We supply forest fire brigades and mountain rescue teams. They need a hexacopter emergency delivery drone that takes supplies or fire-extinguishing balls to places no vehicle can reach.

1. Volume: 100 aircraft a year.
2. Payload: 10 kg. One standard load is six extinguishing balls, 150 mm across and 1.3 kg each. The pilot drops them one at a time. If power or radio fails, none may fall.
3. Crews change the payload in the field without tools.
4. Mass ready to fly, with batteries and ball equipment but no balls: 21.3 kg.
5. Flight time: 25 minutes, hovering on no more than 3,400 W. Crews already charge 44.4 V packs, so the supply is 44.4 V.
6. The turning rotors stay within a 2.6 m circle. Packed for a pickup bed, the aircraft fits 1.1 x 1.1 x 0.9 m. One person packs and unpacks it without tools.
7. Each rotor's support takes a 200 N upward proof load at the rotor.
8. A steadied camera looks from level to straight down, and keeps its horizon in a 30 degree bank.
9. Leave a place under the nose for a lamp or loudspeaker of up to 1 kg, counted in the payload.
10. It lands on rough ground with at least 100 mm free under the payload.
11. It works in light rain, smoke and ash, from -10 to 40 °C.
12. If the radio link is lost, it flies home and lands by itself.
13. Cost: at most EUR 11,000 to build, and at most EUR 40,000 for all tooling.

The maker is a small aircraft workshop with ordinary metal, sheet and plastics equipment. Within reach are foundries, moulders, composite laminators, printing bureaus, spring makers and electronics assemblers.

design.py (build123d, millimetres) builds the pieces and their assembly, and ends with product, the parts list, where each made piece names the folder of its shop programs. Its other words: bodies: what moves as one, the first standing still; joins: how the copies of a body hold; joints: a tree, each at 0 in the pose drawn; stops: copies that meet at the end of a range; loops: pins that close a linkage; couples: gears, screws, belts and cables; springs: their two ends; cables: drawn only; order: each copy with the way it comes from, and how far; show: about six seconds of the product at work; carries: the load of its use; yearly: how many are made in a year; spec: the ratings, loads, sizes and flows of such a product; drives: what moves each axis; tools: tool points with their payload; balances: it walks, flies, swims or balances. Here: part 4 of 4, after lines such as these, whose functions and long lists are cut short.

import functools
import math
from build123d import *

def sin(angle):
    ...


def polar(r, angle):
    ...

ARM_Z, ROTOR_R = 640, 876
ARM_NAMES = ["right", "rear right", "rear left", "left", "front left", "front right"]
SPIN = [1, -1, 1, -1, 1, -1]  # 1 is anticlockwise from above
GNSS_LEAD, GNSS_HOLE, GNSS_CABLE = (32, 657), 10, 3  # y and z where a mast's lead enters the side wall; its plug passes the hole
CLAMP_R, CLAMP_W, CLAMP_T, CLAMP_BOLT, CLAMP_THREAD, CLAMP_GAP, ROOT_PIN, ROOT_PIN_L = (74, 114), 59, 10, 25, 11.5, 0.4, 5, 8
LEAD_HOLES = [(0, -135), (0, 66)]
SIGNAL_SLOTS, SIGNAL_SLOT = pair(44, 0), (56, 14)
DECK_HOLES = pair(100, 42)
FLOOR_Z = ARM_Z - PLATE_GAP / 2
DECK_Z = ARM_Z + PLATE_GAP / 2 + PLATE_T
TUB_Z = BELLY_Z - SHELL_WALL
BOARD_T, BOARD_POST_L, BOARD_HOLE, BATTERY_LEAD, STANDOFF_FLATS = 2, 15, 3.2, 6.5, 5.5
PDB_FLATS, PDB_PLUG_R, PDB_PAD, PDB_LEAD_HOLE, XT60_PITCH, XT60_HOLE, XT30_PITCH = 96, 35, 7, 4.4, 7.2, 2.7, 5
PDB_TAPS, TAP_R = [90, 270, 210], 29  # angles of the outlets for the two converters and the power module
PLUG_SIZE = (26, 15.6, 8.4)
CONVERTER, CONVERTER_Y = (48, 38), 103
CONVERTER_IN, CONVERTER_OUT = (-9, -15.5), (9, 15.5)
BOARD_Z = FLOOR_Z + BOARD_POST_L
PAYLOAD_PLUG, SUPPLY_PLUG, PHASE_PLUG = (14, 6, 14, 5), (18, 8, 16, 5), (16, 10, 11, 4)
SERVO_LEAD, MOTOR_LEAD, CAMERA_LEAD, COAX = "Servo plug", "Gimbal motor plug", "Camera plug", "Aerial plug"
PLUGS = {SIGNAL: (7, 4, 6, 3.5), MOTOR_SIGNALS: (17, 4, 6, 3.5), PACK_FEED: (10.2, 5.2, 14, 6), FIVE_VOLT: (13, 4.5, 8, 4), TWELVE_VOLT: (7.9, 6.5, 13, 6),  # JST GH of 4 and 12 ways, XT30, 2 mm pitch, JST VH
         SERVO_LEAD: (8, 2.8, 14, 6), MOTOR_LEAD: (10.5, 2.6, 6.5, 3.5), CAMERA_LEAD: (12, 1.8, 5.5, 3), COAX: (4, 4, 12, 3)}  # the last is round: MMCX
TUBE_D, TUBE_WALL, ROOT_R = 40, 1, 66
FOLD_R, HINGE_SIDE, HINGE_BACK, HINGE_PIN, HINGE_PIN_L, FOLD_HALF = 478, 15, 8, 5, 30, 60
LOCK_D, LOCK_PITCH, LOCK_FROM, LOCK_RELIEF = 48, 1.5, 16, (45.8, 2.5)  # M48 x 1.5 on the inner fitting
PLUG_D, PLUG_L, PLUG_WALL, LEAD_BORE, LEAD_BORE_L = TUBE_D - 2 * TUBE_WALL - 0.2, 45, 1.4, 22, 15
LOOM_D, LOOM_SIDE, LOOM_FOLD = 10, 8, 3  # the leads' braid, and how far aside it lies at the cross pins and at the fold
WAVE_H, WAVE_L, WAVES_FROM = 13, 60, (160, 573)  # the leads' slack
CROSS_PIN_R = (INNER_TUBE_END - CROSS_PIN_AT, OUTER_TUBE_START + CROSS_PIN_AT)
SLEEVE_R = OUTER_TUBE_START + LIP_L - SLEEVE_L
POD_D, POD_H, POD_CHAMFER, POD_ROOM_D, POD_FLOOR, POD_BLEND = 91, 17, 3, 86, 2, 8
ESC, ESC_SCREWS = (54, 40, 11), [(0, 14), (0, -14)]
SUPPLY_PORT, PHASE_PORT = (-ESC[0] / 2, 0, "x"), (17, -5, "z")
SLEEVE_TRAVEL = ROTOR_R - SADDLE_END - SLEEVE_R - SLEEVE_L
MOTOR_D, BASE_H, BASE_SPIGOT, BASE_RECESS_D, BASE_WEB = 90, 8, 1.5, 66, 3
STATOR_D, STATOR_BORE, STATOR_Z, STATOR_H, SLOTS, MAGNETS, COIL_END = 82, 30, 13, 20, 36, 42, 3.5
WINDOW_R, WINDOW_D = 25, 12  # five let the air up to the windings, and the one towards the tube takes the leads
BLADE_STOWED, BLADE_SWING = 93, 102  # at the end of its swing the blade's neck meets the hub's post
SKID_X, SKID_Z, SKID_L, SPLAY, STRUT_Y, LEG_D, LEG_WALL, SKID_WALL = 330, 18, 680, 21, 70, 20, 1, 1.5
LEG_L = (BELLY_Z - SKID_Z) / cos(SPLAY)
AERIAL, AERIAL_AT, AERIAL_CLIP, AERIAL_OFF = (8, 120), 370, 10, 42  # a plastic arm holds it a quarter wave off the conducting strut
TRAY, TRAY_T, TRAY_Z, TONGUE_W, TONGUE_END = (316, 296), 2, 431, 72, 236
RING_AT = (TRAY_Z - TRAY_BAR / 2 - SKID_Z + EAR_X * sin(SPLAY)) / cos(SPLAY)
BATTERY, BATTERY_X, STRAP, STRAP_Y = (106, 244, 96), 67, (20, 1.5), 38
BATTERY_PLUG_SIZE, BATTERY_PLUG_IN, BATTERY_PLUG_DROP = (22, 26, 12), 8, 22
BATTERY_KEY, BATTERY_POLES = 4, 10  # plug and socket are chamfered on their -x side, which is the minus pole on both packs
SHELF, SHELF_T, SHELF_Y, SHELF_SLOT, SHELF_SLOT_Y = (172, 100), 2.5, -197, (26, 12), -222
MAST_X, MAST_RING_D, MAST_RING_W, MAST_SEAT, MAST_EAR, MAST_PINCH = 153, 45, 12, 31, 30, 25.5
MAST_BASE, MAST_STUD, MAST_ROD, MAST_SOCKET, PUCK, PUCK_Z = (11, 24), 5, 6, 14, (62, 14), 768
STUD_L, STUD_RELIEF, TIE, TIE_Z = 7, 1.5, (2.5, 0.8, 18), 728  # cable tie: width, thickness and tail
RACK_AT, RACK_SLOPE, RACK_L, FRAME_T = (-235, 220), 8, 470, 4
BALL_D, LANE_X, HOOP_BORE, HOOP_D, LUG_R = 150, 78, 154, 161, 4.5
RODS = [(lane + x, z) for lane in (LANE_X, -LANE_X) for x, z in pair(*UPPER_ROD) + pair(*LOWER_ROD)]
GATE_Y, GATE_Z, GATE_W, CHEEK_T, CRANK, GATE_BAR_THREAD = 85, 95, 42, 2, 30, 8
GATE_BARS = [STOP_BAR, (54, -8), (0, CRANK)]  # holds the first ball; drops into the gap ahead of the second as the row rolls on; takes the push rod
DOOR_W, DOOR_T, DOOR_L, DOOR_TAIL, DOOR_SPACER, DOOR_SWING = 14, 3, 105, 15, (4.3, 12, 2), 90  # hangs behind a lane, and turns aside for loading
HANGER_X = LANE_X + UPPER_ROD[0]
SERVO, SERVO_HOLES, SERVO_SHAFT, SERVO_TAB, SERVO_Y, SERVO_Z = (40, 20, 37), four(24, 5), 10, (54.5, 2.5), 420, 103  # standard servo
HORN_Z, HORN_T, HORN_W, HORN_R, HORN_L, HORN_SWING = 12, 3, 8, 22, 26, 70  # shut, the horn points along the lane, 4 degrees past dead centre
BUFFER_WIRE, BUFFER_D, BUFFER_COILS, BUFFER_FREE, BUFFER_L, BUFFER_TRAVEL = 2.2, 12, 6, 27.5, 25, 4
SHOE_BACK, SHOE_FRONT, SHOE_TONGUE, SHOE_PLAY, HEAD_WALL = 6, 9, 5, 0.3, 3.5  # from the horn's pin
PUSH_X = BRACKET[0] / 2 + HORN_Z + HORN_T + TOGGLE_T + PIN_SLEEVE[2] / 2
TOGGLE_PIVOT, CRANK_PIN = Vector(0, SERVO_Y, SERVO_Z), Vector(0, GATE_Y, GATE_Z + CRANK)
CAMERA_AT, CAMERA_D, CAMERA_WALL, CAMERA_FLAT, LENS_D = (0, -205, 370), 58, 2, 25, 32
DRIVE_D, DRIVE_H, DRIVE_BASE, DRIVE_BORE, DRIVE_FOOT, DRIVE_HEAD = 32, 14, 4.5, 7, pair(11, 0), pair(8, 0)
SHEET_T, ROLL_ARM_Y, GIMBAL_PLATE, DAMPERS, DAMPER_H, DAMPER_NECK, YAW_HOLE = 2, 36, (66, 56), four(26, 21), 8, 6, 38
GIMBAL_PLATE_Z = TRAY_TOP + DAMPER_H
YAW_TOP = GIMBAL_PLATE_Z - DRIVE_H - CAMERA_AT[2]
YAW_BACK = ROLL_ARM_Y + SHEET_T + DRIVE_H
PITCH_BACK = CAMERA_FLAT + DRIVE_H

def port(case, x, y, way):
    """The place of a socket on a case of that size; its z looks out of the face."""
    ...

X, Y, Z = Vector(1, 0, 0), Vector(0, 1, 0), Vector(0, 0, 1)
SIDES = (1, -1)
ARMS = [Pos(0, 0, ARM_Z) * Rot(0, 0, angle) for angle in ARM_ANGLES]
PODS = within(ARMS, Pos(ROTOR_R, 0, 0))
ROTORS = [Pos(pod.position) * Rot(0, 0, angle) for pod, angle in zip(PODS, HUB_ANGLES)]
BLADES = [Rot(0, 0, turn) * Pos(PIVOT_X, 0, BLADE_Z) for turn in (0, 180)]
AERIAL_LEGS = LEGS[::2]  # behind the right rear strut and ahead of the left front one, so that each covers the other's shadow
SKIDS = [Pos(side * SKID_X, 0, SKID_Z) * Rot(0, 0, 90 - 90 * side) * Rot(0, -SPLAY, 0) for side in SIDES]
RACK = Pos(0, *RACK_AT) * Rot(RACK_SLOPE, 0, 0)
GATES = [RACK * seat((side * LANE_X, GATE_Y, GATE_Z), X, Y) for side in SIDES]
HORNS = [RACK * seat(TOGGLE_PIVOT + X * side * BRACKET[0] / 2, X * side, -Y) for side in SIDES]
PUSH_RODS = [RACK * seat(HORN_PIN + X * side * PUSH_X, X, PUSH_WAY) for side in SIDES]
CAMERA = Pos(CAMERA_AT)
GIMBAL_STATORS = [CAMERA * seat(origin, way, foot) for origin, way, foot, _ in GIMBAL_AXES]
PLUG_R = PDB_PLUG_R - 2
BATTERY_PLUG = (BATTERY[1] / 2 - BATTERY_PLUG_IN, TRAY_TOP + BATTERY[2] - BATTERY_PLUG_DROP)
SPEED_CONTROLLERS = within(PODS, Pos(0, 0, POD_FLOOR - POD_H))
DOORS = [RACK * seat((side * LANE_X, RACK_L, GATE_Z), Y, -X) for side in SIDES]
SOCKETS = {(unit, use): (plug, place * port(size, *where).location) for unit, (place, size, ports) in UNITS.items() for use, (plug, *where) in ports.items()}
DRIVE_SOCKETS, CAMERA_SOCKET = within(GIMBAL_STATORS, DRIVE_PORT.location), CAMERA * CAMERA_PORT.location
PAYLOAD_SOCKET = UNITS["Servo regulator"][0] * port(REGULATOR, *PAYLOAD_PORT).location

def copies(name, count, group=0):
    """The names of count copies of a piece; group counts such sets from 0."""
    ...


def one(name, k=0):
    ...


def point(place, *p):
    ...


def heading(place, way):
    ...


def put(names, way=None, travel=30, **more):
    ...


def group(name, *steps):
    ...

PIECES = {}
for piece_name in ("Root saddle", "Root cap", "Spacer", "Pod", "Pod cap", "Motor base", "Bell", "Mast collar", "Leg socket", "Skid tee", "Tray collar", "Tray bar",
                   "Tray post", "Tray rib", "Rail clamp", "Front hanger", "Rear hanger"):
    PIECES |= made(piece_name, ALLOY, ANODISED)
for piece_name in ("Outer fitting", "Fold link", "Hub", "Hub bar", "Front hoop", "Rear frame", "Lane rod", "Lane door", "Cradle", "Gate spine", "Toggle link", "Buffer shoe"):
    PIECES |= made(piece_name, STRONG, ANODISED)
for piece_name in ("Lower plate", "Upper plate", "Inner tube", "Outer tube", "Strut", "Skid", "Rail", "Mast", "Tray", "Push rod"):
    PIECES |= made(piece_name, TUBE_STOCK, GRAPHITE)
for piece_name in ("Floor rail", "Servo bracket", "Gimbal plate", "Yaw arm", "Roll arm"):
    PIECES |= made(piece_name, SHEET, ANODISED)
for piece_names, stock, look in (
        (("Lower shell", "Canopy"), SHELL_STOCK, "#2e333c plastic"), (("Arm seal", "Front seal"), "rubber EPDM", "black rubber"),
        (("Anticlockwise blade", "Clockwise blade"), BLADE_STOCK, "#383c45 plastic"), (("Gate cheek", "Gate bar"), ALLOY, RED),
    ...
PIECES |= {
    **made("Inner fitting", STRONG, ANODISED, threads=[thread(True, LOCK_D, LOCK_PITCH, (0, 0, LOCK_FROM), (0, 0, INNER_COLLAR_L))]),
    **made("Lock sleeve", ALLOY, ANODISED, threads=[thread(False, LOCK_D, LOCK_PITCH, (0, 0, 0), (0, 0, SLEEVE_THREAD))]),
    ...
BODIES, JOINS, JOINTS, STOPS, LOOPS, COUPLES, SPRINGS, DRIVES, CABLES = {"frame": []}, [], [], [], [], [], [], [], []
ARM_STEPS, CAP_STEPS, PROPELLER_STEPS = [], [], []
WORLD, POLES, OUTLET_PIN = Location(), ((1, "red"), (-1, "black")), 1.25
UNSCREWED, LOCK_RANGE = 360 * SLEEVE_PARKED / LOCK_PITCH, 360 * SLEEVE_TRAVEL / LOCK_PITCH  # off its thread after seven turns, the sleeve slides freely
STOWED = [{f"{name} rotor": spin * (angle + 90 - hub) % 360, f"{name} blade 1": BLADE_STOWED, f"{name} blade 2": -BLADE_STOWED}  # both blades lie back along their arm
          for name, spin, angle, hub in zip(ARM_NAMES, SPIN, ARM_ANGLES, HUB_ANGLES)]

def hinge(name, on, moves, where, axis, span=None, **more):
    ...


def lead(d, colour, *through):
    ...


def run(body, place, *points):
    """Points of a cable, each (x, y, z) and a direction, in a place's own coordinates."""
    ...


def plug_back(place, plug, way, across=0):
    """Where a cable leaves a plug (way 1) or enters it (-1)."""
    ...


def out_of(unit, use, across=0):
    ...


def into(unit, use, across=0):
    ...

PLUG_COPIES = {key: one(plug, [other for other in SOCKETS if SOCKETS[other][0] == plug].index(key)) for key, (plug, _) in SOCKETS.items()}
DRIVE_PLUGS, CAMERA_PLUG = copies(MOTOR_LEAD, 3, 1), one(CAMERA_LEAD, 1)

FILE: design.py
for k, (name, arm, pod, rotor) in enumerate(zip(ARM_NAMES, ARMS, PODS, ROTORS)):
    def c(piece):
        return one(piece, k)

    out, link, outer, sleeve, spinner = heading(arm, X), f"{name} link", f"{name} arm", f"{name} sleeve", f"{name} rotor"
    inward = [-v for v in out]
    hinge_pins, cross_pins, clamps = copies("Hinge pin", 2, k), copies("Cross pin", 2, k), copies("Root saddle", 2, k) + copies("Root cap", 2, k)
    races, cups, washers = copies("Bearing inner ring", 2, k), copies("Bearing outer ring", 2, k), copies("Blade washer", 4, k)
    blades = copies("Anticlockwise blade" if SPIN[k] > 0 else "Clockwise blade", 2, k // 2)
    bushes = copies("Blade bush", 2, k)
    BODIES[link], BODIES[sleeve] = [c("Fold link")], [c("Lock sleeve"), c("O-ring")]
    BODIES[outer] = [*map(c, ("Outer fitting", "Outer tube", "Pod", "Pod cap", "Cap peg", "Speed controller", "Supply plug", "Phase plug", "Motor base", "Phase grommet", "Stator")),
                     c("Bearing spacer"), c("Circlip"), hinge_pins[1], cross_pins[1], *cups, *copies("Cap screw", 4, k), *copies("Controller screw", 2, k), *copies("Motor screw", 4, k)]
    BODIES[spinner] = [*map(c, ("Magnet ring", "Bell", "Motor shaft", "Shaft spacer", "Shaft washer", "Shaft screw", "Hub", "Hub bar")),
                       *races, *washers, *copies("Hub screw", 4, k), *copies("Bar screw", 2, k), *copies("Blade bolt", 2, k), *copies("Blade nut", 2, k)]
    JOINS += [[clamp, c("Inner tube"), "clamp"] for clamp in clamps]
    JOINS += [[c("Inner fitting"), c("Inner tube"), "glue"], [c("Outer fitting"), c("Outer tube"), "glue"],
              [cross_pins[0], c("Inner fitting"), "press"], [cross_pins[1], c("Outer fitting"), "press"],
              [hinge_pins[0], c("Inner fitting"), "press"], [hinge_pins[1], c("Outer fitting"), "press"],
              [c("Pod"), c("Outer tube"), "clamp"], [c("Pod cap"), c("Outer tube"), "clamp"], [c("Stator"), c("Motor base"), "glue"],
              [c("Phase grommet"), c("Motor base"), "snap"], [c("Magnet ring"), c("Bell"), "glue"], [c("Motor shaft"), c("Bell"), "press"], [c("Motor plug"), "Distribution board-1", "solder"],
              [c("Rotor fuse"), "Distribution board-1", "solder"],
              [c("Root pin"), clamps[2], "press"], *[[bush, eye, "glue"] for bush, eye in zip(bushes, blades)],
              *[[c(plug), c("Speed controller"), "press"] for plug in ("Supply plug", "Phase plug")],
              *[[cup, c("Motor base"), "press"] for cup in cups]]  # the outer rings are a light push fit, between the lip and the circlip
    unlocked = {f"{name} lock.turn": UNSCREWED, **STOWED[k], **STOWED[(k + 1) % 6]}
    hinge(f"{name} fold", "frame", link, point(arm, FOLD_R - HINGE_BACK, HINGE_SIDE, 0), Z, [0, FOLD_HALF], after=unlocked, holds_by=[hinge_pins[0], c("Fold link")])
    hinge(f"{name} elbow", link, outer, point(arm, FOLD_R + HINGE_BACK, HINGE_SIDE, 0), Z, [0, FOLD_HALF], after=unlocked, holds_by=[hinge_pins[1], c("Fold link")])
    # The sleeve rides on the outer tube and folds away with it; its thread on the inner fitting gives it its lead
    JOINTS.append({"name": f"{name} lock", "type": "turn-slide", "on": outer, "moves": sleeve, "at": point(arm, SLEEVE_R, 0, 0), "axis": out,
                   "range": {"slide": [0, SLEEVE_TRAVEL], "turn": [0, LOCK_RANGE]}, "holds_by": [c("O-ring"), c("Outer tube")]})
    COUPLES.append({"follows": f"{name} lock.slide", "drive": f"{name} lock.turn", "ratio": LOCK_PITCH / 360, "between": [c("Lock sleeve"), c("Inner fitting")]})
    STOPS += [{"joint": f"{name} fold", "at": FOLD_HALF, "between": [c("Fold link"), c("Inner fitting")]},
              {"joint": f"{name} elbow", "at": FOLD_HALF, "between": [c("Outer fitting"), c("Fold link")]},
              {"joint": f"{name} lock.slide", "at": 0, "between": [c("Lock sleeve"), c("Outer fitting")]},
              {"joint": f"{name} lock.slide", "at": SLEEVE_TRAVEL, "between": [c("Lock sleeve"), c("Pod")]},
              *[{"joint": f"{name} {joint}", "at": 0, "between": [c("Outer fitting"), c("Inner fitting")]} for joint in ("fold", "elbow")],
              *[{"joint": f"{name} blade {j + 1}", "at": s * BLADE_SWING, "between": [blades[j], c("Hub")]} for j in range(2) for s in SIDES]]
    hinge(spinner, outer, spinner, pod.position, Z * SPIN[k])
    DRIVES.append({"joint": spinner, "by": [c("Stator"), c("Magnet ring")], "rated": 3, "peak": 4, "speed": 4440 * 6})  # without load; 50 N at 2230 rpm, 104 N at 3220, where the speed controllers stop it
    for j, place in enumerate(BLADES):
        BODIES[f"{name} blade {j + 1}"] = [blades[j], bushes[j]]
        hinge(f"{name} blade {j + 1}", spinner, f"{name} blade {j + 1}", (rotor * place).position, Z, [-BLADE_SWING, BLADE_SWING],
              holds_by=[washers[j + 2], blades[j]])
    mast = [put(one("Mast collar", k // 3), inward, 100), put(one("Mast screw", k // 3), heading(arm, Y), 15)] if k % 3 == 0 else []
    ARM_STEPS += [
        # The rotor is pressed together on the bench, away from the bearings, and balanced there with dabs of compound inside its rim
        group(f"{name} bell", put(c("Bell")), put(c("Motor shaft"), Z, 50), put(c("Magnet ring"), -Z, 40)),
        group(f"{name} motor", put(c("Motor base")), put(c("Phase grommet"), -Z), put([cups[1], races[1]], -Z, 40), put([c("Bearing spacer"), c("Shaft spacer")], -Z), put([cups[0], races[0]], -Z),
              put(c("Circlip"), -Z), put(c("Stator"), Z), put(f"@{name} bell", Z, 40), put(c("Shaft washer"), -Z), put(c("Shaft screw"), -Z)),
        group(f"{name} pod", put(c("Pod")), put(c("Speed controller"), Z), put(copies("Controller screw", 2, k), -Z), put(c("Supply plug"), inward, 60), put(c("Phase plug"), Z),
              put(f"@{name} motor", Z), put(copies("Motor screw", 4, k), -Z)),
        # The cross pins are dressed flush before the union nut goes on, and a 40.2 mm ring gauge must pass over the outer one
        group(f"{name} outer tube", put(c("Outer tube")), put(c("Outer fitting"), inward, 50), put(cross_pins[1], Z, 45)),
        group(f"{name} union nut", put(c("Lock sleeve")), put(c("O-ring"), out)),
        group(f"{name} whole arm", put(c("Inner tube")), *mast, put(c("Inner fitting"), out, 50), put(cross_pins[0], Z, 45), put(c("Fold link"), out),
              put(hinge_pins[0], Z, 40), put(f"@{name} outer tube", out), put(hinge_pins[1], Z, 40), put(f"@{name} union nut", out, 390),
              put(f"@{name} pod", out, 45), put(c("Pod cap"), Z), put([*copies("Cap screw", 4, k), c("Cap peg")], Z)),
        put(f"@{name} whole arm", out, 130), group(f"{name} pegged cap", put(clamps[2]), put(c("Root pin"), Z))]
    CAP_STEPS += [put(f"@{name} pegged cap", Z, 40), put(clamps[3], Z, 40)]
    # Blades are paired by moment to 0.1 %, and each propeller is balanced on a mandrel before it goes on its motor
    PROPELLER_STEPS += [*[group(f"{name} bushed blade {j + 1}", put(blades[j]), put(bushes[j], Z)) for j in range(2)],
                        group(f"{name} propeller", put(c("Hub")), put(washers[:2], Z), *[put(f"@{name} bushed blade {j + 1}", Z) for j in range(2)], put(washers[2:], Z),
                              put(c("Hub bar"), Z), put([*copies("Bar screw", 2, k), *copies("Blade bolt", 2, k)], Z), put(copies("Blade nut", 2, k), -Z)),
                        put(f"@{name} propeller", Z), put(copies("Hub screw", 4, k), Z)]

    plug_end, plug_z, supply = PLUG_R + PLUG_SIZE[0], BOARD_Z + BOARD_T + PLUG_SIZE[2] / 2 - ARM_Z, SPEED_CONTROLLERS[k] * port(ESC, *SUPPLY_PORT).location

    def across_fold(y, z):
        """All leads pass both cross pins on one side, so that the loom draws out with its power plugs on, once its contacts are out of the shared signal plug. Close by the link, the fold takes 25 mm of it."""
        return [*run("frame", arm, ((CROSS_PIN_R[0], LOOM_SIDE + y, z), X), ((FOLD_R - LEAD_BORE_L, LOOM_FOLD + y, z), X)),
                *run(outer, arm, ((FOLD_R + LEAD_BORE_L, LOOM_FOLD + y, z), X), ((CROSS_PIN_R[1], LOOM_SIDE + y, z), X))]

    def through_arm(y, z):
        """From the root to the speed controller; the loose waves in the two tubes hold 45 mm of slack."""
        waves = [[((start + WAVE_L * n, y, z + WAVE_H * (-1) ** n), X) for n in range(4)] for start in WAVES_FROM]
        return [*run("frame", arm, ((CLAMP_R[1], y, z), X), *waves[0]), *across_fold(y, z), *run(outer, arm, *waves[1]), (outer, *plug_back(supply, SUPPLY_PLUG, -1, 2 * y))]

    for pole, colour in POLES:
        lead(4, colour, *run("frame", arm, ((plug_end, pole * XT60_PITCH / 2, plug_z), X)), *through_arm(2.1 * pole, -1))
    side, row = (1 if out[0] > 0 else -1), round(out[1] / sin(60))
    lead(2, "white", ("frame", *out_of("Flight controller", "motors", side * (3.75 + 2.5 * row))), ("frame", (side * 34, 40, DECK_Z + 11), Vector(side, -0.6, 0)),
         ("frame", (side * SIGNAL_SLOTS[0][0], 18 * row, DECK_Z - 6), -Z),
         *run("frame", arm, ((ROOT_R, 0, 3), X)), *through_arm(0, 2))
    lead(LOOM_D, "black", *across_fold(0, 0))  # a stiff braid in heat-shrink: it guards the leads, and pushes their slack back into the tubes as the arm opens
    for n in range(3):  # half a turn of slack lets the motor lift far enough to pull its plug
        (u, v), r, low = polar(2.1, 120 * n), PHASE_PORT[0] + 4 * (n - 1), POD_FLOOR + ESC[2] - POD_H + 2
        lead(3.5, "black", *run(outer, pod, ((r, 0, low + 1), Y), ((0, r + 2, low), -X), ((u - WINDOW_R + 3, v + 8, low), Vector(-0.4, -1, 0)),
                                ((u - WINDOW_R, v, BASE_H - 1), Z), ((u - WINDOW_R, v, STATOR_Z), Z)))

# Gates: the balls press each toggle on its spine's pad, so a dead servo leaves the gate shut. The horn's swing turns the rocker 27 degrees, and a ball is free at 22.
# A shut gate holds 80 N along the lane, twice the weight of its three balls.
LANE_WAY, LANE_UP = Vector(heading(RACK, Y)), Vector(heading(RACK, Z))
GATE_STEPS, DOOR_STEPS = [], []
HORN_FREE, BALL_OUT = 65, GATE_Y + BALL_D / 2 + 15  # as the front roller clears the first ball, the rear one stands in the gap between the two, touching neither
for k, (name, side) in enumerate((("right", 1), ("left", -1))):
    cheeks, bars, screws = copies("Gate cheek", 2, k), [*copies("Gate bar", 2, k), one("Crank bar", k)], copies("Gate screw", 6, k)
    rollers, sleeves = copies("Gate roller", 2, k), [copies("Short crank sleeve", 2, k), copies("Long crank sleeve", 2, k)][::side]
    rod, shoe, spring, spine, pivot = [one(piece, k) for piece in ("Push rod", "Buffer shoe", "Buffer spring", "Gate spine", "Toggle pin")]
    links = copies("Toggle link", 2, k)
    BODIES |= {f"{name} gate": cheeks + bars + screws + sleeves[0] + sleeves[1], f"{name} shoe": [shoe, spring], f"{name} push rod": [rod],
               f"{name} horn": links + [one(piece, k) for piece in ("Servo horn", "Horn sleeve", "Horn screw", "Horn nut")],
               f"{name} ball": [one("Fire ball", k)], f"{name} door": [one("Lane door", k)]}
    JOINS.append([pivot, spine, "press"])
    seated = {f"{name} buffer": 0}  # the spring's preload keeps the shoe at the window's end while the servo works
    hinge(f"{name} release", "frame", f"{name} horn", HORNS[k].position, -X, [0, HORN_SWING], after=seated)
    hinge(f"{name} push rod", f"{name} horn", f"{name} shoe", PUSH_RODS[k].position, X)
    JOINTS.append({"name": f"{name} buffer", "type": "slide", "on": f"{name} shoe", "moves": f"{name} push rod", "at": list(PUSH_RODS[k].position),
                   "axis": heading(PUSH_RODS[k], X), "range": [0, BUFFER_TRAVEL]})
    SPRINGS.append({"copy": spring, "from": [f"{name} shoe", point(PUSH_RODS[k], -SHOE_FRONT, 0, 0)], "to": [f"{name} push rod", point(PUSH_RODS[k], -SHOE_FRONT - BUFFER_L, 0, 0)]})
    STOPS += [{"joint": f"{name} release", "at": 0, "between": [rod, spine]}, *[{"joint": f"{name} buffer", "at": end, "between": [rod, shoe]} for end in (0, BUFFER_TRAVEL)]]
    hinge(f"{name} gate", "frame", f"{name} gate", GATES[k].position, -X)
    for j, roller in enumerate(rollers):
        BODIES[f"{name} roller {j + 1}"] = [roller]
        hinge(f"{name} roller {j + 1}", f"{name} gate", f"{name} roller {j + 1}", point(GATES[k], *GATE_BARS[j], 0), X)
    # A lane is loaded from behind, with the power off: turn its door aside, and the balls roll down to the shut gate
    hinge(f"{name} door", "frame", f"{name} door", DOORS[k].position, LANE_WAY * -side, [0, DOOR_SWING], holds_by=[one("Door spring", k), one("Lane door", k)])
    STOPS += [{"joint": f"{name} door", "at": end, "between": [one("Lane door", k), one("Door stop", k)]} for end in (0, DOOR_SWING)]
    LOOPS.append({"between": [f"{name} push rod", f"{name} gate"], "at": point(RACK, *(CRANK_PIN + X * side * PUSH_X)), "axis": list(X)})
    JOINTS.append({"name": f"{name} drop", "type": "slide", "on": "frame", "moves": f"{name} ball", "at": point(RACK, side * LANE_X, GATE_Y, 0), "axis": list(-LANE_WAY),
                   "range": [0, BALL_OUT], "comes_out": True, "after": {**seated, f"{name} release": HORN_FREE}, "holds_by": [one("Fire ball", k), rollers[0]]})
    DRIVES.append({"joint": f"{name} release", "by": [one("Servo", k), one("Servo horn", k)], "rated": 1, "peak": 2, "speed": 300})
    GATE_STEPS += [
        group(f"{name} sprung shoe", put(shoe), put(spring, heading(PUSH_RODS[k], -X))), group(f"{name} buffered rod", put(rod), put(f"@{name} sprung shoe", X)),
        group(f"{name} pinned spine", put(spine), put(pivot, X)),
        group(f"{name} rocker", put(cheeks[0]), put(bars, X), put(screws[:3], -X), put([*rollers, *sleeves[0]], X, 40), put(f"@{name} buffered rod", X, 40),
              put(f"@{name} pinned spine", X, 40), put(sleeves[1], X, 40), put(cheeks[1], X), put(screws[3:], X),
              put(links[0], X * -side), put(one("Horn sleeve", k), X * side), put(links[1], X * side))]
    DOOR_STEPS += [*[put(one(piece, k), LANE_WAY) for piece in ("Door stop", "Door spacer", "Lane door", "Door spring", "Door screw")], put(one("Door nut", k), -LANE_WAY, 10)]

# Gimbal
BODIES |= {"yaw arm": ["Gimbal rotor-1", "Yaw arm-1", "Gimbal stator-2", DRIVE_PLUGS[1], "Lead bush-2", "Lead bush-4", *copies("Rotor screw", 2), *copies("Stator screw", 2, 1)],
           "roll arm": ["Gimbal rotor-2", "Roll arm-1", "Gimbal stator-3", DRIVE_PLUGS[2], "Lead bush-3", "Lead bush-5", *copies("Rotor screw", 2, 1), *copies("Stator screw", 2, 2)],
           "camera": ["Gimbal rotor-3", "Camera left shell-1", "Camera right shell-1", "Camera module-1", CAMERA_PLUG, *copies("Rotor screw", 2, 2), *copies("Camera screw", 2)]}
for k, (name, on, moves, axis, span) in enumerate((("yaw", "frame", "yaw arm", Z, [-150, 150]), ("roll", "yaw arm", "roll arm", Y, [-35, 35]),
                                                   ("pitch", "roll arm", "camera", -X, [-110, 60]))):
    hinge(name, on, moves, GIMBAL_STATORS[k].position, axis, span)
    DRIVES.append({"joint": name, "by": [one("Gimbal stator", k), one("Gimbal rotor", k)], "rated": 0.05, "peak": 0.1, "speed": 180})

SEALS = copies("Arm seal", 4) + copies("Front seal", 2)
DECK_GROMMETS = copies("Deck grommet", 2) + copies("Puck grommet", 2) + copies("Slot edging", 2)
JOINS += [
    ["Warning label-1", "Lower shell-1", "glue"],
    ["Canopy gasket-1", "Lower shell-1", "glue"], ["Controller pad-1", "Upper plate-1", "glue"], ["Flight controller-1", "Controller pad-1", "glue"],
    *[[bush, sheet, "glue"] for bush, sheet in zip(copies("Lead bush", 5), ("Gimbal plate-1", "Yaw arm-1", "Roll arm-1", "Yaw arm-1", "Roll arm-1"))],
    # These four units stick on mounting tape, and peel off for changing
    ["Servo regulator-1", "Servo bracket-1", "glue"],
    *[[unit, "Upper plate-1", "glue"] for unit in ("Radio-1", "Power module-1", "Signal hub-1")],
    *[[seal, "Lower shell-1", "glue"] for seal in SEALS],
    *[[grommet, "Lower plate-1", "snap"] for grommet in copies("Lead grommet", 2) + ["Battery grommet-1"]],
    *[[grommet, "Lower shell-1", "snap"] for grommet in copies("Mast grommet", 2)],
    *[[grommet, "Upper plate-1", "snap"] for grommet in DECK_GROMMETS],
    *[[damper, plate, "snap"] for damper in copies("Damper", 4) for plate in ("Tray-1", "Gimbal plate-1")],
    *[[one(piece, k), one("Strut", k), "clamp"] for k in range(4) for piece in ("Leg socket", "Skid tee", "Tray collar")],
    *[[nut, "Servo bracket-1", "press"] for nut in copies("Servo nut", 8)],
    *[[one("Foot", k), one("Skid", k // 2), "press"] for k in range(4)],
    *[[one("Rail clamp", k), one("Rail", k % 2), "clamp"] for k in range(8)],
    *[[one("Battery strap", k), one("Battery", pack), "tie"] for k, pack in enumerate((0, 1, 1, 0))],
    *[[cradle, one("Lane rod", k), "glue"] for cradle in copies("Cradle", 2) for k, (x, _) in enumerate(RODS) if abs(x) == HANGER_X],
    # Plugs hold by their contacts and latches, and pull out by hand
    *[[plug, one(unit), "press"] for (unit, _), plug in PLUG_COPIES.items()], ["Payload plug-1", "Servo regulator-1", "press"],
    *[[plug, one("Gimbal stator", k), "press"] for k, plug in enumerate(DRIVE_PLUGS)], [CAMERA_PLUG, "Camera module-1", "press"],
]
for k in range(2):
    JOINS += [[one("Mast collar", k), one("Inner tube", 3 * k), "clamp"], [one("Mast", k), one("Mast foot", k), "glue"], [one("GNSS puck", k), one("Mast", k), "glue"],
              [one("Cable tie", k), one("Mast", k), "tie"], [one("Aerial", k), one("Strut", 2 * k), "clamp"], [one("Battery plug", k), one("Battery", k), "press"]]

# Electrics. If the radio link is lost or the packs run low, the rotors keep turning and the gates stay shut: the flight controller hovers, flies home by GNSS
#   and lands, or, without a fix, lands where it is. It disarms only after landing; in the air only the pilot's guarded kill switch stops the rotors. The battery plugs are the isolator.
# 44.4 V, 78 A in the loaded hover and 270 A at most: two 12S 20 Ah packs in parallel, 8 AWG pairs, distribution board rated for the 270 A.
#   Packs and plugs are alike and lie the same way round: black is on the chamfered side of both, and red on the square side.
#   Each rotor, 13 A in the hover and 45 A at most: 50 A fuse on the board, XT60, 12 AWG pair, supply plug, 80 A speed controller, phase plug, three 14 AWG leads. Its PWM lead comes from the flight controller.
# 12 V 3 A: camera converter, fused on the distribution board; a twelve volt plug, and the gimbal alone. Its controller drives the three motors and reads their encoders and the camera by flexible leads.
#   Each motor's lead has three 26 AWG phases and three 32 AWG encoder cores, and a plug at both ends; so has the camera's micro-coaxial lead.
#   The leads are threaded through the shafts before their housings go on, and then stay in the gimbal: the controller and the camera unplug.
#   A motor stalled at 2 A takes 8 W through its driver; three of them, the controller's 3 W and the camera's 2 W make 29 W of the 36 W.
# 24 V 2 A: rack converter, fused likewise; payload plug, servo regulator, 7.4 V 5 A, and both servos, 2.5 A each on a 3 A plug. Their PWM lead comes from the signal hub, through the same plug.
# 5 V 3 A: power module, fused likewise and fed by an XT30; five volt plugs, flight controller, and from it the signal hub and both GNSS pucks, 0.1 A each.
# 12 V 2 A: the power module's second regulator; twelve volt plugs, and the radio alone, 0.7 A. Its two aerials hang on 50 ohm RG316 with MMCX plugs.
# The 1 A signal plugs carry data and those small sensor supplies only.
BOARD_TOP, REAR_HOLE_Y = BOARD_Z + BOARD_T, LEAD_HOLES[1][1]
COAX_D, MOTOR_LEAD_D, CAMERA_LEAD_D = 2.5, 2.2, 1.8


def wire(d, colour, *points):
    lead(d, colour, *run("frame", WORLD, *points))


for name, side in (("right", 1), ("left", -1)):
    for pole, colour in POLES:
        x, pad, high = side * BATTERY_X + pole * BATTERY_POLES / 2, (side * PDB_PAD, pole * PDB_PAD), 565 + 4 * pole
        wire(BATTERY_LEAD, colour, ((x, BATTERY_PLUG[0] + BATTERY_PLUG_SIZE[1], BATTERY_PLUG[1]), Y), ((x, 172, 538), Z), ((x - side * 8, 138, high), -Y),
             ((pad[0], pad[1] + 40, high), -Y), ((*pad, 605), Z), ((*pad, BOARD_Z), Z))
    mast, (lead_y, lead_z), (hole_x, hole_y) = side * MAST_X, GNSS_LEAD, DECK_HOLES[0]
    wire(GNSS_CABLE, "black", ((mast, 18, PUCK_Z), -Z), ((mast, (MAST_ROD + GNSS_CABLE) / 2, TIE_Z), -Z), ((mast, 12, 695), Vector(0, 0.4, -1)), ((side * 140, lead_y, lead_z), X * -side),
         ((side * 124, lead_y, lead_z), X * -side), ((side * hole_x, hole_y, DECK_Z), Z), ((side * 84, 39, DECK_Z + 14), X * -side), into("Flight controller", f"{name} puck"))
    leg = AERIAL_LEGS[side < 0]
    belly = [((40, 84, 584), X), ((100, 96, 578), Vector(1, 0, -0.3))] if side > 0 else [((-34, 44, 584), Vector(-1, -1.5, 0)), ((-66, -60, 584), Vector(-0.6, -1, 0)), ((-100, -96, 578), Vector(-1, 0, -0.3))]
    lead(COAX_D, "black", *run("frame", WORLD, out_of("Radio", f"{name} aerial"), ((side * 8, -34, DECK_Z + 23), Y), ((side * 5, 36, DECK_Z + 23), Y),
                          ((side * 3, REAR_HOLE_Y - 1, DECK_Z - 4), -Z), ((side * 3, REAR_HOLE_Y - 1, TUB_Z - 4), -Z), *belly),
         *run("frame", leg, ((0, 14, 540), -Z), ((0, 16, RING_AT), -Z), ((0, AERIAL_OFF, AERIAL_AT + AERIAL_CLIP), -Z)))
    lead(2.5, "black", ("frame", *out_of("Servo regulator", f"{name} servo")), *run("frame", RACK, ((side * 25, 430, SERVO_Z), X * side)))
    tap = Vector(0, side * TAP_R, BOARD_TOP)
    inlet = Vector(side * CONVERTER_IN[0], side * (CONVERTER_Y + CONVERTER_IN[1]), BOARD_TOP)
    for pole, colour in POLES:
        by = X * -pole * side * OUTLET_PIN
        wire(1.8, colour, (tuple(tap + by), Z), ((-5.2 * pole * side, side * 52, 657), Y * side), ((-5.2 * pole * side, side * 78, 657), Y * side), (tuple(inlet - by), -Z))
for pole, colour in POLES:
    tap = Vector(*polar(TAP_R, PDB_TAPS[2]), BOARD_TOP) + Vector(*polar(pole * OUTLET_PIN, PDB_TAPS[2] + 90))
    wire(1.8, colour, (tuple(tap), Z), ((-38, pole - 10, 655), Vector(-0.5, 0.1, 1)), ((-46, pole - 10, DECK_Z + 2), Z), ((-48 - 1.5 * pole, -34, DECK_Z + 19), -Y),
         into("Power module", "battery", pole * XT30_PITCH / 2))
wire(2.5, "black", out_of("Power module", "5 V"), ((-72, -22, DECK_Z + 9), X), into("Flight controller", "supply"))
wire(3, "black", out_of("Power module", "12 V"), ((-64, -96, DECK_Z + 9), Vector(1, -0.6, 0)), into("Radio", "supply"))
wire(2.5, "black", out_of("Signal hub", "controller"), ((30, -56, DECK_Z + 11), -X), into("Flight controller", "hub"))
wire(2.5, "black", out_of("Flight controller", "radio"), into("Radio", "controller"))
CAMERA_OUT, RACK_OUT = [(side * CONVERTER_OUT[0], side * (CONVERTER_Y + CONVERTER_OUT[1]), BOARD_TOP) for side in (-1, 1)]


def under_nose(x, y):
    """Down through the front grommet, forward over the accessory plate and down through its slot."""
    return [((x, y, TUB_Z - 2), -Z), ((2 * x, -165, 597), -Y), ((2 * x, -205, 599), -Y), ((2 * x, SHELF_SLOT_Y, 584), -Z)]


wire(3, "dark grey", (CAMERA_OUT, Z), ((-6, -127, 644), -Y), *under_nose(-3, -135), ((-9, -212, 510), -Z), into("Gimbal controller", "supply"))
wire(3, "dark grey", out_of("Radio", "camera"), ((7, -135, DECK_Z + 7), Vector(-0.7, -0.5, -0.6)), ((1, -138, DECK_Z - 2), -Z), *under_nose(0, -137.5),
     ((14, -215, 535), -Z), ((2, -210, 492), -Z), into("Gimbal controller", "radio"))
wire(3, "dark grey", out_of("Signal hub", "rack"), ((52, -92, DECK_Z + 14), Vector(-1, -1, 0)), ((28, -128, DECK_Z + 14), Vector(-1, -0.6, 0)), ((3, -134, DECK_Z - 2), -Z),
     *under_nose(3, -135), ((10, -190, 520), Vector(0, 1, -1)), ((3, -110, 445), Y), ((3, 150, 440), Y), plug_back(PAYLOAD_SOCKET, PAYLOAD_PLUG, -1, 3))
for pole, colour in POLES:
    x = -pole * OUTLET_PIN
    wire(1.8, colour, (tuple(Vector(RACK_OUT) + X * x), Z), ((6 + x, 96, 650), -Y), ((x, REAR_HOLE_Y + 3, FLOOR_Z + 8), -Z), ((x, REAR_HOLE_Y + 3, TUB_Z - 4), -Z),
         ((x, 125, 588), Y), ((x, 190, 500), -Z), plug_back(PAYLOAD_SOCKET, PAYLOAD_PLUG, -1, x - 3))
INTO_DRIVES = [plug_back(place, PLUGS[MOTOR_LEAD], -1) for place in DRIVE_SOCKETS]
wire(MOTOR_LEAD_D, "black", out_of("Gimbal controller", "yaw motor"), ((0, CAMERA_AT[1] - GIMBAL_PLATE[1] / 2 - 9, GIMBAL_PLATE_Z + 9), -Z),
     ((0, CAMERA_AT[1] - GIMBAL_PLATE[1] / 2, GIMBAL_PLATE_Z - DRIVE_BASE / 2), Y), INTO_DRIVES[0])

for k, (use, d, out) in enumerate((("roll motor", MOTOR_LEAD_D, X), ("pitch motor", MOTOR_LEAD_D, -X), ("camera", CAMERA_LEAD_D, Y))):
    u, v = polar(1.5, (-30, 210, 90)[k])  # side by side in the hollow shafts
    plug, under = Vector(out_of("Gimbal controller", use)[0]), Vector(0, CAMERA_AT[1], GIMBAL_PLATE_Z + SHEET_T + 8)
    down = [*run("frame", WORLD, (plug, out), (plug + out * 9 - Z * 9, -Z), (plug - Z * 18, -out), (under + out * 9, -out)),
            *run("frame", CAMERA, ((u, v, YAW_TOP + DRIVE_H + SHEET_T), -Z)),
            *run("yaw arm", CAMERA, ((u, v, YAW_TOP - SHEET_T - 1), -Z), ((u, 10, YAW_TOP - 12 + v), Y))]
    round_roll = [*run("yaw arm", CAMERA, ((21, 42, YAW_TOP - 15 + v), Vector(1, 1, -0.5)), ((20, 61 + v, 29), Vector(-0.3, 0.5, -1)), ((u, 65 + v, 9), -Z), ((u, YAW_BACK + SHEET_T + 1, v), -Y)),
                  *run("roll arm", CAMERA, ((0, ROLL_ARM_Y + SHEET_T, v), -Y), ((-9, 31, v), -X))]
    ends = ([*run("yaw arm", CAMERA, ((0, YAW_BACK - 5, YAW_TOP - 24), Vector(0, 0.4, -1))), ("yaw arm", *INTO_DRIVES[1])],
            [*round_roll, *run("roll arm", CAMERA, ((-25, 31, v), -X)), ("roll arm", *INTO_DRIVES[2])],
            round_roll + run("roll arm", CAMERA, ((-30, 30, 16 + v), Vector(-1, -0.1, 0.4)), ((-46, 16, 20), Vector(-0.6, -0.6, -0.4)), ((-50, 4, 6), Vector(0, -0.6, -1)), ((-PITCH_BACK - SHEET_T - 1, 0, 0), X))
            + [("camera", *plug_back(CAMERA_SOCKET, PLUGS[CAMERA_LEAD], -1))])
    lead(d, "black", *down, *ends[k])

LEG_STEPS = []
for name, side, legs in (("right", 0, (0, 3)), ("left", 1, (1, 2))):
    up, along = Vector(heading(SKIDS[side], Z)), Vector(heading(SKIDS[side], Y))
    ends = [Y if k < 2 else -Y for k in legs]
    LEG_STEPS += [
        group(f"{name} leg", put(one("Skid", side)), *[put(one("Skid tee", k), way, SKID_L / 2) for k, way in zip(legs, ends)],
              put([one("Tee screw", k) for k in legs], up, 70), put(one("Foot", 2 * side), along, 45), put(one("Foot", 2 * side + 1), -along, 45),
              put([one("Strut", k) for k in legs], up, 45), put([one("Pinch screw", 2 * k + 1) for k in legs], along), put(one("Aerial", side), up, LEG_L - AERIAL_AT + AERIAL[1]),
              put([one("Tray collar", k) for k in legs], up, 180), put(one("Tray bar", side), -X * SIDES[side]),
              *[put(one("Collar screw", k), way) for k, way in zip(legs, ends)]),
        put(f"@{name} leg", -up, 45), put([one("Pinch screw", 2 * k) for k in legs], along)]


def plug_in(*units):
    return [put(PLUG_COPIES[key], heading(place, Z), 8) for key, (_, place) in SOCKETS.items() if key[0] in units]


ORDER = [
    put("Lower shell-1"), put("Warning label-1", Y), put("Mast grommet-1", X), put("Mast grommet-2", -X), put("Lower plate-1", Z, 60), put([*copies("Lead grommet", 2), "Battery grommet-1"], -Z),
    put(copies("Leg socket", 4), -Z), put(copies("Socket screw", 16), Z, 60),
    put(copies("Rail clamp", 4), -Z), put(copies("Rail clamp screw", 8), Z, 60),
    put(copies("Spacer", 6) + copies("Board post", 14), Z, 60), put(copies("Spacer screw", 6) + copies("Post screw", 14), -Z),
    group("board", put("Distribution board-1"), put(copies("Motor plug", 6), Z), put(copies("Rotor fuse", 6), -Z)), put("@board", Z, 60), put(["Camera converter-1", "Rack converter-1"], Z, 60),
    put(copies("Board screw", 14), Z, 60), put(copies("Root saddle", 12), Z, 60), put(copies("Saddle screw", 24), -Z),
    *[put(name, heading(ARMS[k], X)) for name, k in zip(SEALS, range(6))],
    *ARM_STEPS,
    *CAP_STEPS, put(copies("Clamp bolt", 24), Z, 45),
    put("Upper plate-1", Z), put(DECK_GROMMETS, Z), put(copies("Deck screw", 24), Z), put([*copies("Canopy post", 4), "Spacer screw-7", "Spacer screw-8"], Z),
    put(["Controller pad-1", "Radio-1", "Power module-1", "Signal hub-1"], Z), put("Flight controller-1", Z), *plug_in("Flight controller", "Radio", "Power module", "Signal hub"),
    put(copies("Rail", 2), -Y, 300), put(copies("Rail pinch screw", 4), -Z),
    group("stiffened tray", put("Tray-1"), put(copies("Tray rib", 2), Z), put(copies("Rib screw", 4), Z), put(copies("Rib nut", 4), -Z)),
    *[step for k in range(2) for step in (group(f"studded post {k + 1}", put(one("Tray post", k)), put(one("Post stud", k), Z)), put(f"@studded post {k + 1}", -Z))],
    put("@stiffened tray", -Z), put(copies("Tray post screw", 2), -Z), *LEG_STEPS, put(copies("Tray screw", 6), Z),
    group("posted plate", put("Gimbal plate-1"), put("Lead bush-1", Z), put(copies("Board post", 18)[14:], Z), put(copies("Gimbal post screw", 4), -Z)),
    put(copies("Damper", 4), Z), put("@posted plate", Z), group("plugged camera", put("Camera module-1"), put(CAMERA_PLUG, -X, 8)),
    group("camera", put(["Gimbal stator-3", "Gimbal rotor-3"]), put("Camera left shell-1", X), put(copies("Rotor screw", 2, 2), X), put("@plugged camera", X),
          put("Camera right shell-1", X), put(copies("Camera screw", 2), X)),
    group("gimbal", put("Yaw arm-1"), put("Lead bush-4", -Z), put("Lead bush-2", Y), put(["Gimbal stator-1", "Gimbal rotor-1"], Z), put(copies("Rotor screw", 2), -Z),
          put(["Gimbal stator-2", "Gimbal rotor-2"], -Y), put(copies("Stator screw", 2, 1), Y), put("Roll arm-1", -Y), put(copies("Rotor screw", 2, 1), -Y),
          put("Lead bush-5", -Y), put("Lead bush-3", -X),
          put("@camera", -Y, 60), put(copies("Stator screw", 2, 2), -X), *[put(plug, heading(place, Z), 8) for plug, place in zip(DRIVE_PLUGS, DRIVE_SOCKETS)]),
    put("@gimbal", -Z), put(copies("Stator screw", 2), Z), put("Gimbal controller-1", Z), put(copies("Gimbal case screw", 4), Z), *plug_in("Gimbal controller"),
    put(copies("Rail clamp", 2, 3), -Y, 100), put(copies("Rail clamp", 2, 2), -Y), put("Accessory plate-1", -Z),
    put(copies("Accessory screw", 8), -Z), put(copies("Rail pinch screw", 4, 1), Z, 16),
    put(copies("Battery", 2), Y, 280), put(copies("Battery strap", 4), in_place="tied"), put(copies("Battery plug", 2), Y),
    *GATE_STEPS,
    group("gates", put("Gate shaft-1"), put("Middle sleeve-1", X, 200), put("@right rocker", X, 90), put("@left rocker", -X, 90), put("End sleeve-1", X, 45), put("End sleeve-2", -X, 45)),
    group("bracket", put("Servo bracket-1"), put(copies("Servo nut", 4), -X), put(copies("Servo nut", 4, 1), X)),
    group("rack", put("Rear frame-1"), put("@bracket", -LANE_WAY), put(copies("Bracket screw", 2), LANE_WAY), put(copies("Bracket nut", 2), -LANE_WAY),
          put("Servo regulator-1", -LANE_WAY), *plug_in("Servo regulator"),
          *[step for k, side in enumerate(SIDES) for step in (  # the horn is off its spline while the servo is screwed on
              put([one("Servo", k), one("Servo horn", k)], X * side), put(copies("Servo screw", 4, k), X * side, aside={one("Servo horn", k): [10 * side, 0, 30]}))],
          put(copies("Lane rod", 8), -LANE_WAY), put(copies("Rack screw", 24)[12:20], LANE_WAY), put(copies("Rear hanger", 2), -LANE_WAY, 400),
          put("Cradle-2", -LANE_WAY, 400), put("Cradle-1", -LANE_WAY, 130), put(copies("Front hanger", 2), -LANE_WAY, 120),
          put(copies("Floor rail", 2), path=[list(LANE_UP * 8), list(LANE_WAY * -RACK_L)]), put(copies("Rack screw", 4, 5), LANE_WAY), put(copies("Floor nut", 4, 1), -LANE_WAY, 10),
          put("Front hoop-1", -LANE_WAY), put(copies("Rack screw", 12), -LANE_WAY), put(copies("Floor nut", 4), LANE_WAY, 10), put("@gates", LANE_UP, 60),
          put(copies("Spine screw", 2), LANE_WAY), put(copies("Horn nut", 2), LANE_UP),
          *[put([one("Gate shaft screw", k), one("Horn screw", k)], X * side) for k, side in enumerate(SIDES)],
          put(copies("Hanger set screw", 4), -Z, 10),  # spines and gate shaft have placed the front hangers on the rods
          *[put(ball, LANE_WAY, RACK_L) for ball in copies("Fire ball", 6)], *DOOR_STEPS),
    put("@rack", -Z, 60), put(copies("Thumb screw", 4), Z), put("Payload plug-1", LANE_UP, 10),
    put("Canopy gasket-1", Z, 120), put("Canopy-1", Z, 120), put(copies("Sealing washer", 4), Z), put(copies("Canopy screw", 4), Z),
    put(copies("Mast foot", 2), Z), put(copies("Mast", 2), Z), put(copies("GNSS puck", 2), Z), put(copies("Cable tie", 2), in_place="tied"), *PROPELLER_STEPS,
]


def all_arms(joint, value):
    return {f"{name} {joint}": value for name in ARM_NAMES}


def both_lanes(joint, value):
    return {f"{name} {joint}": value for name in ("right", "left")}


def releases(angle):
    return {**both_lanes("release", angle), **both_lanes("buffer", 0)}


PARKED = {f"{name} rotor": 1080 + stowed[f"{name} rotor"] for name, stowed in zip(ARM_NAMES, STOWED)}
SHOW = [
    {"move": {**all_arms("rotor", 300), "yaw": 80, "roll": 30, "pitch": -30}, "seconds": 1.2, "steady": True},
    {"move": {**all_arms("rotor", 600), "yaw": -75, "roll": -30, "pitch": -90}, "seconds": 1.2, "steady": True},
    {"move": {**all_arms("rotor", 800), "yaw": 0, "roll": 0, **releases(HORN_FREE)}, "seconds": 0.8, "steady": True},
    {"move": {**all_arms("rotor", 1080), **releases(HORN_SWING), **both_lanes("drop", BALL_OUT)}, "seconds": 1.2, "steady": True},
    {"move": {**PARKED, "pitch": 0, **releases(0)}, "seconds": 1},
    {"move": {**all_arms("blade 1", BLADE_STOWED), **all_arms("blade 2", -BLADE_STOWED), **all_arms("lock.turn", UNSCREWED)}, "seconds": 1},
    {"move": {**all_arms("fold", FOLD_HALF), **all_arms("elbow", FOLD_HALF), **both_lanes("door", DOOR_SWING)}, "seconds": 1.6},
]

product = {
    "name": "Hexacopter emergency delivery drone",
    "yearly": 100,
    "pieces": PIECES,
    "bodies": BODIES,
    "joins": JOINS,
    "joints": JOINTS,
    "stops": STOPS,
    "loops": LOOPS,
    "couples": COUPLES,
    "springs": SPRINGS,
    "drives": DRIVES,
    "tools": [{"on": "Tray-1", "at": [0, 0, TRAY_Z], "payload_kg": 10}],
    "balances": True,
    "carries": [{"on": ["Tray-1"], "newtons": 100}],
    "cables": CABLES,
    "order": ORDER,
    "show": SHOW,
    "spec": {"grams": 21300, "volts": 44.4, "watts": 3400, "run_hours": 0.42,
             "loads": [{"on": "Pod-1", "newtons": 200, "way": [0, 0, 1]}]},  # proof load of a locked arm
}
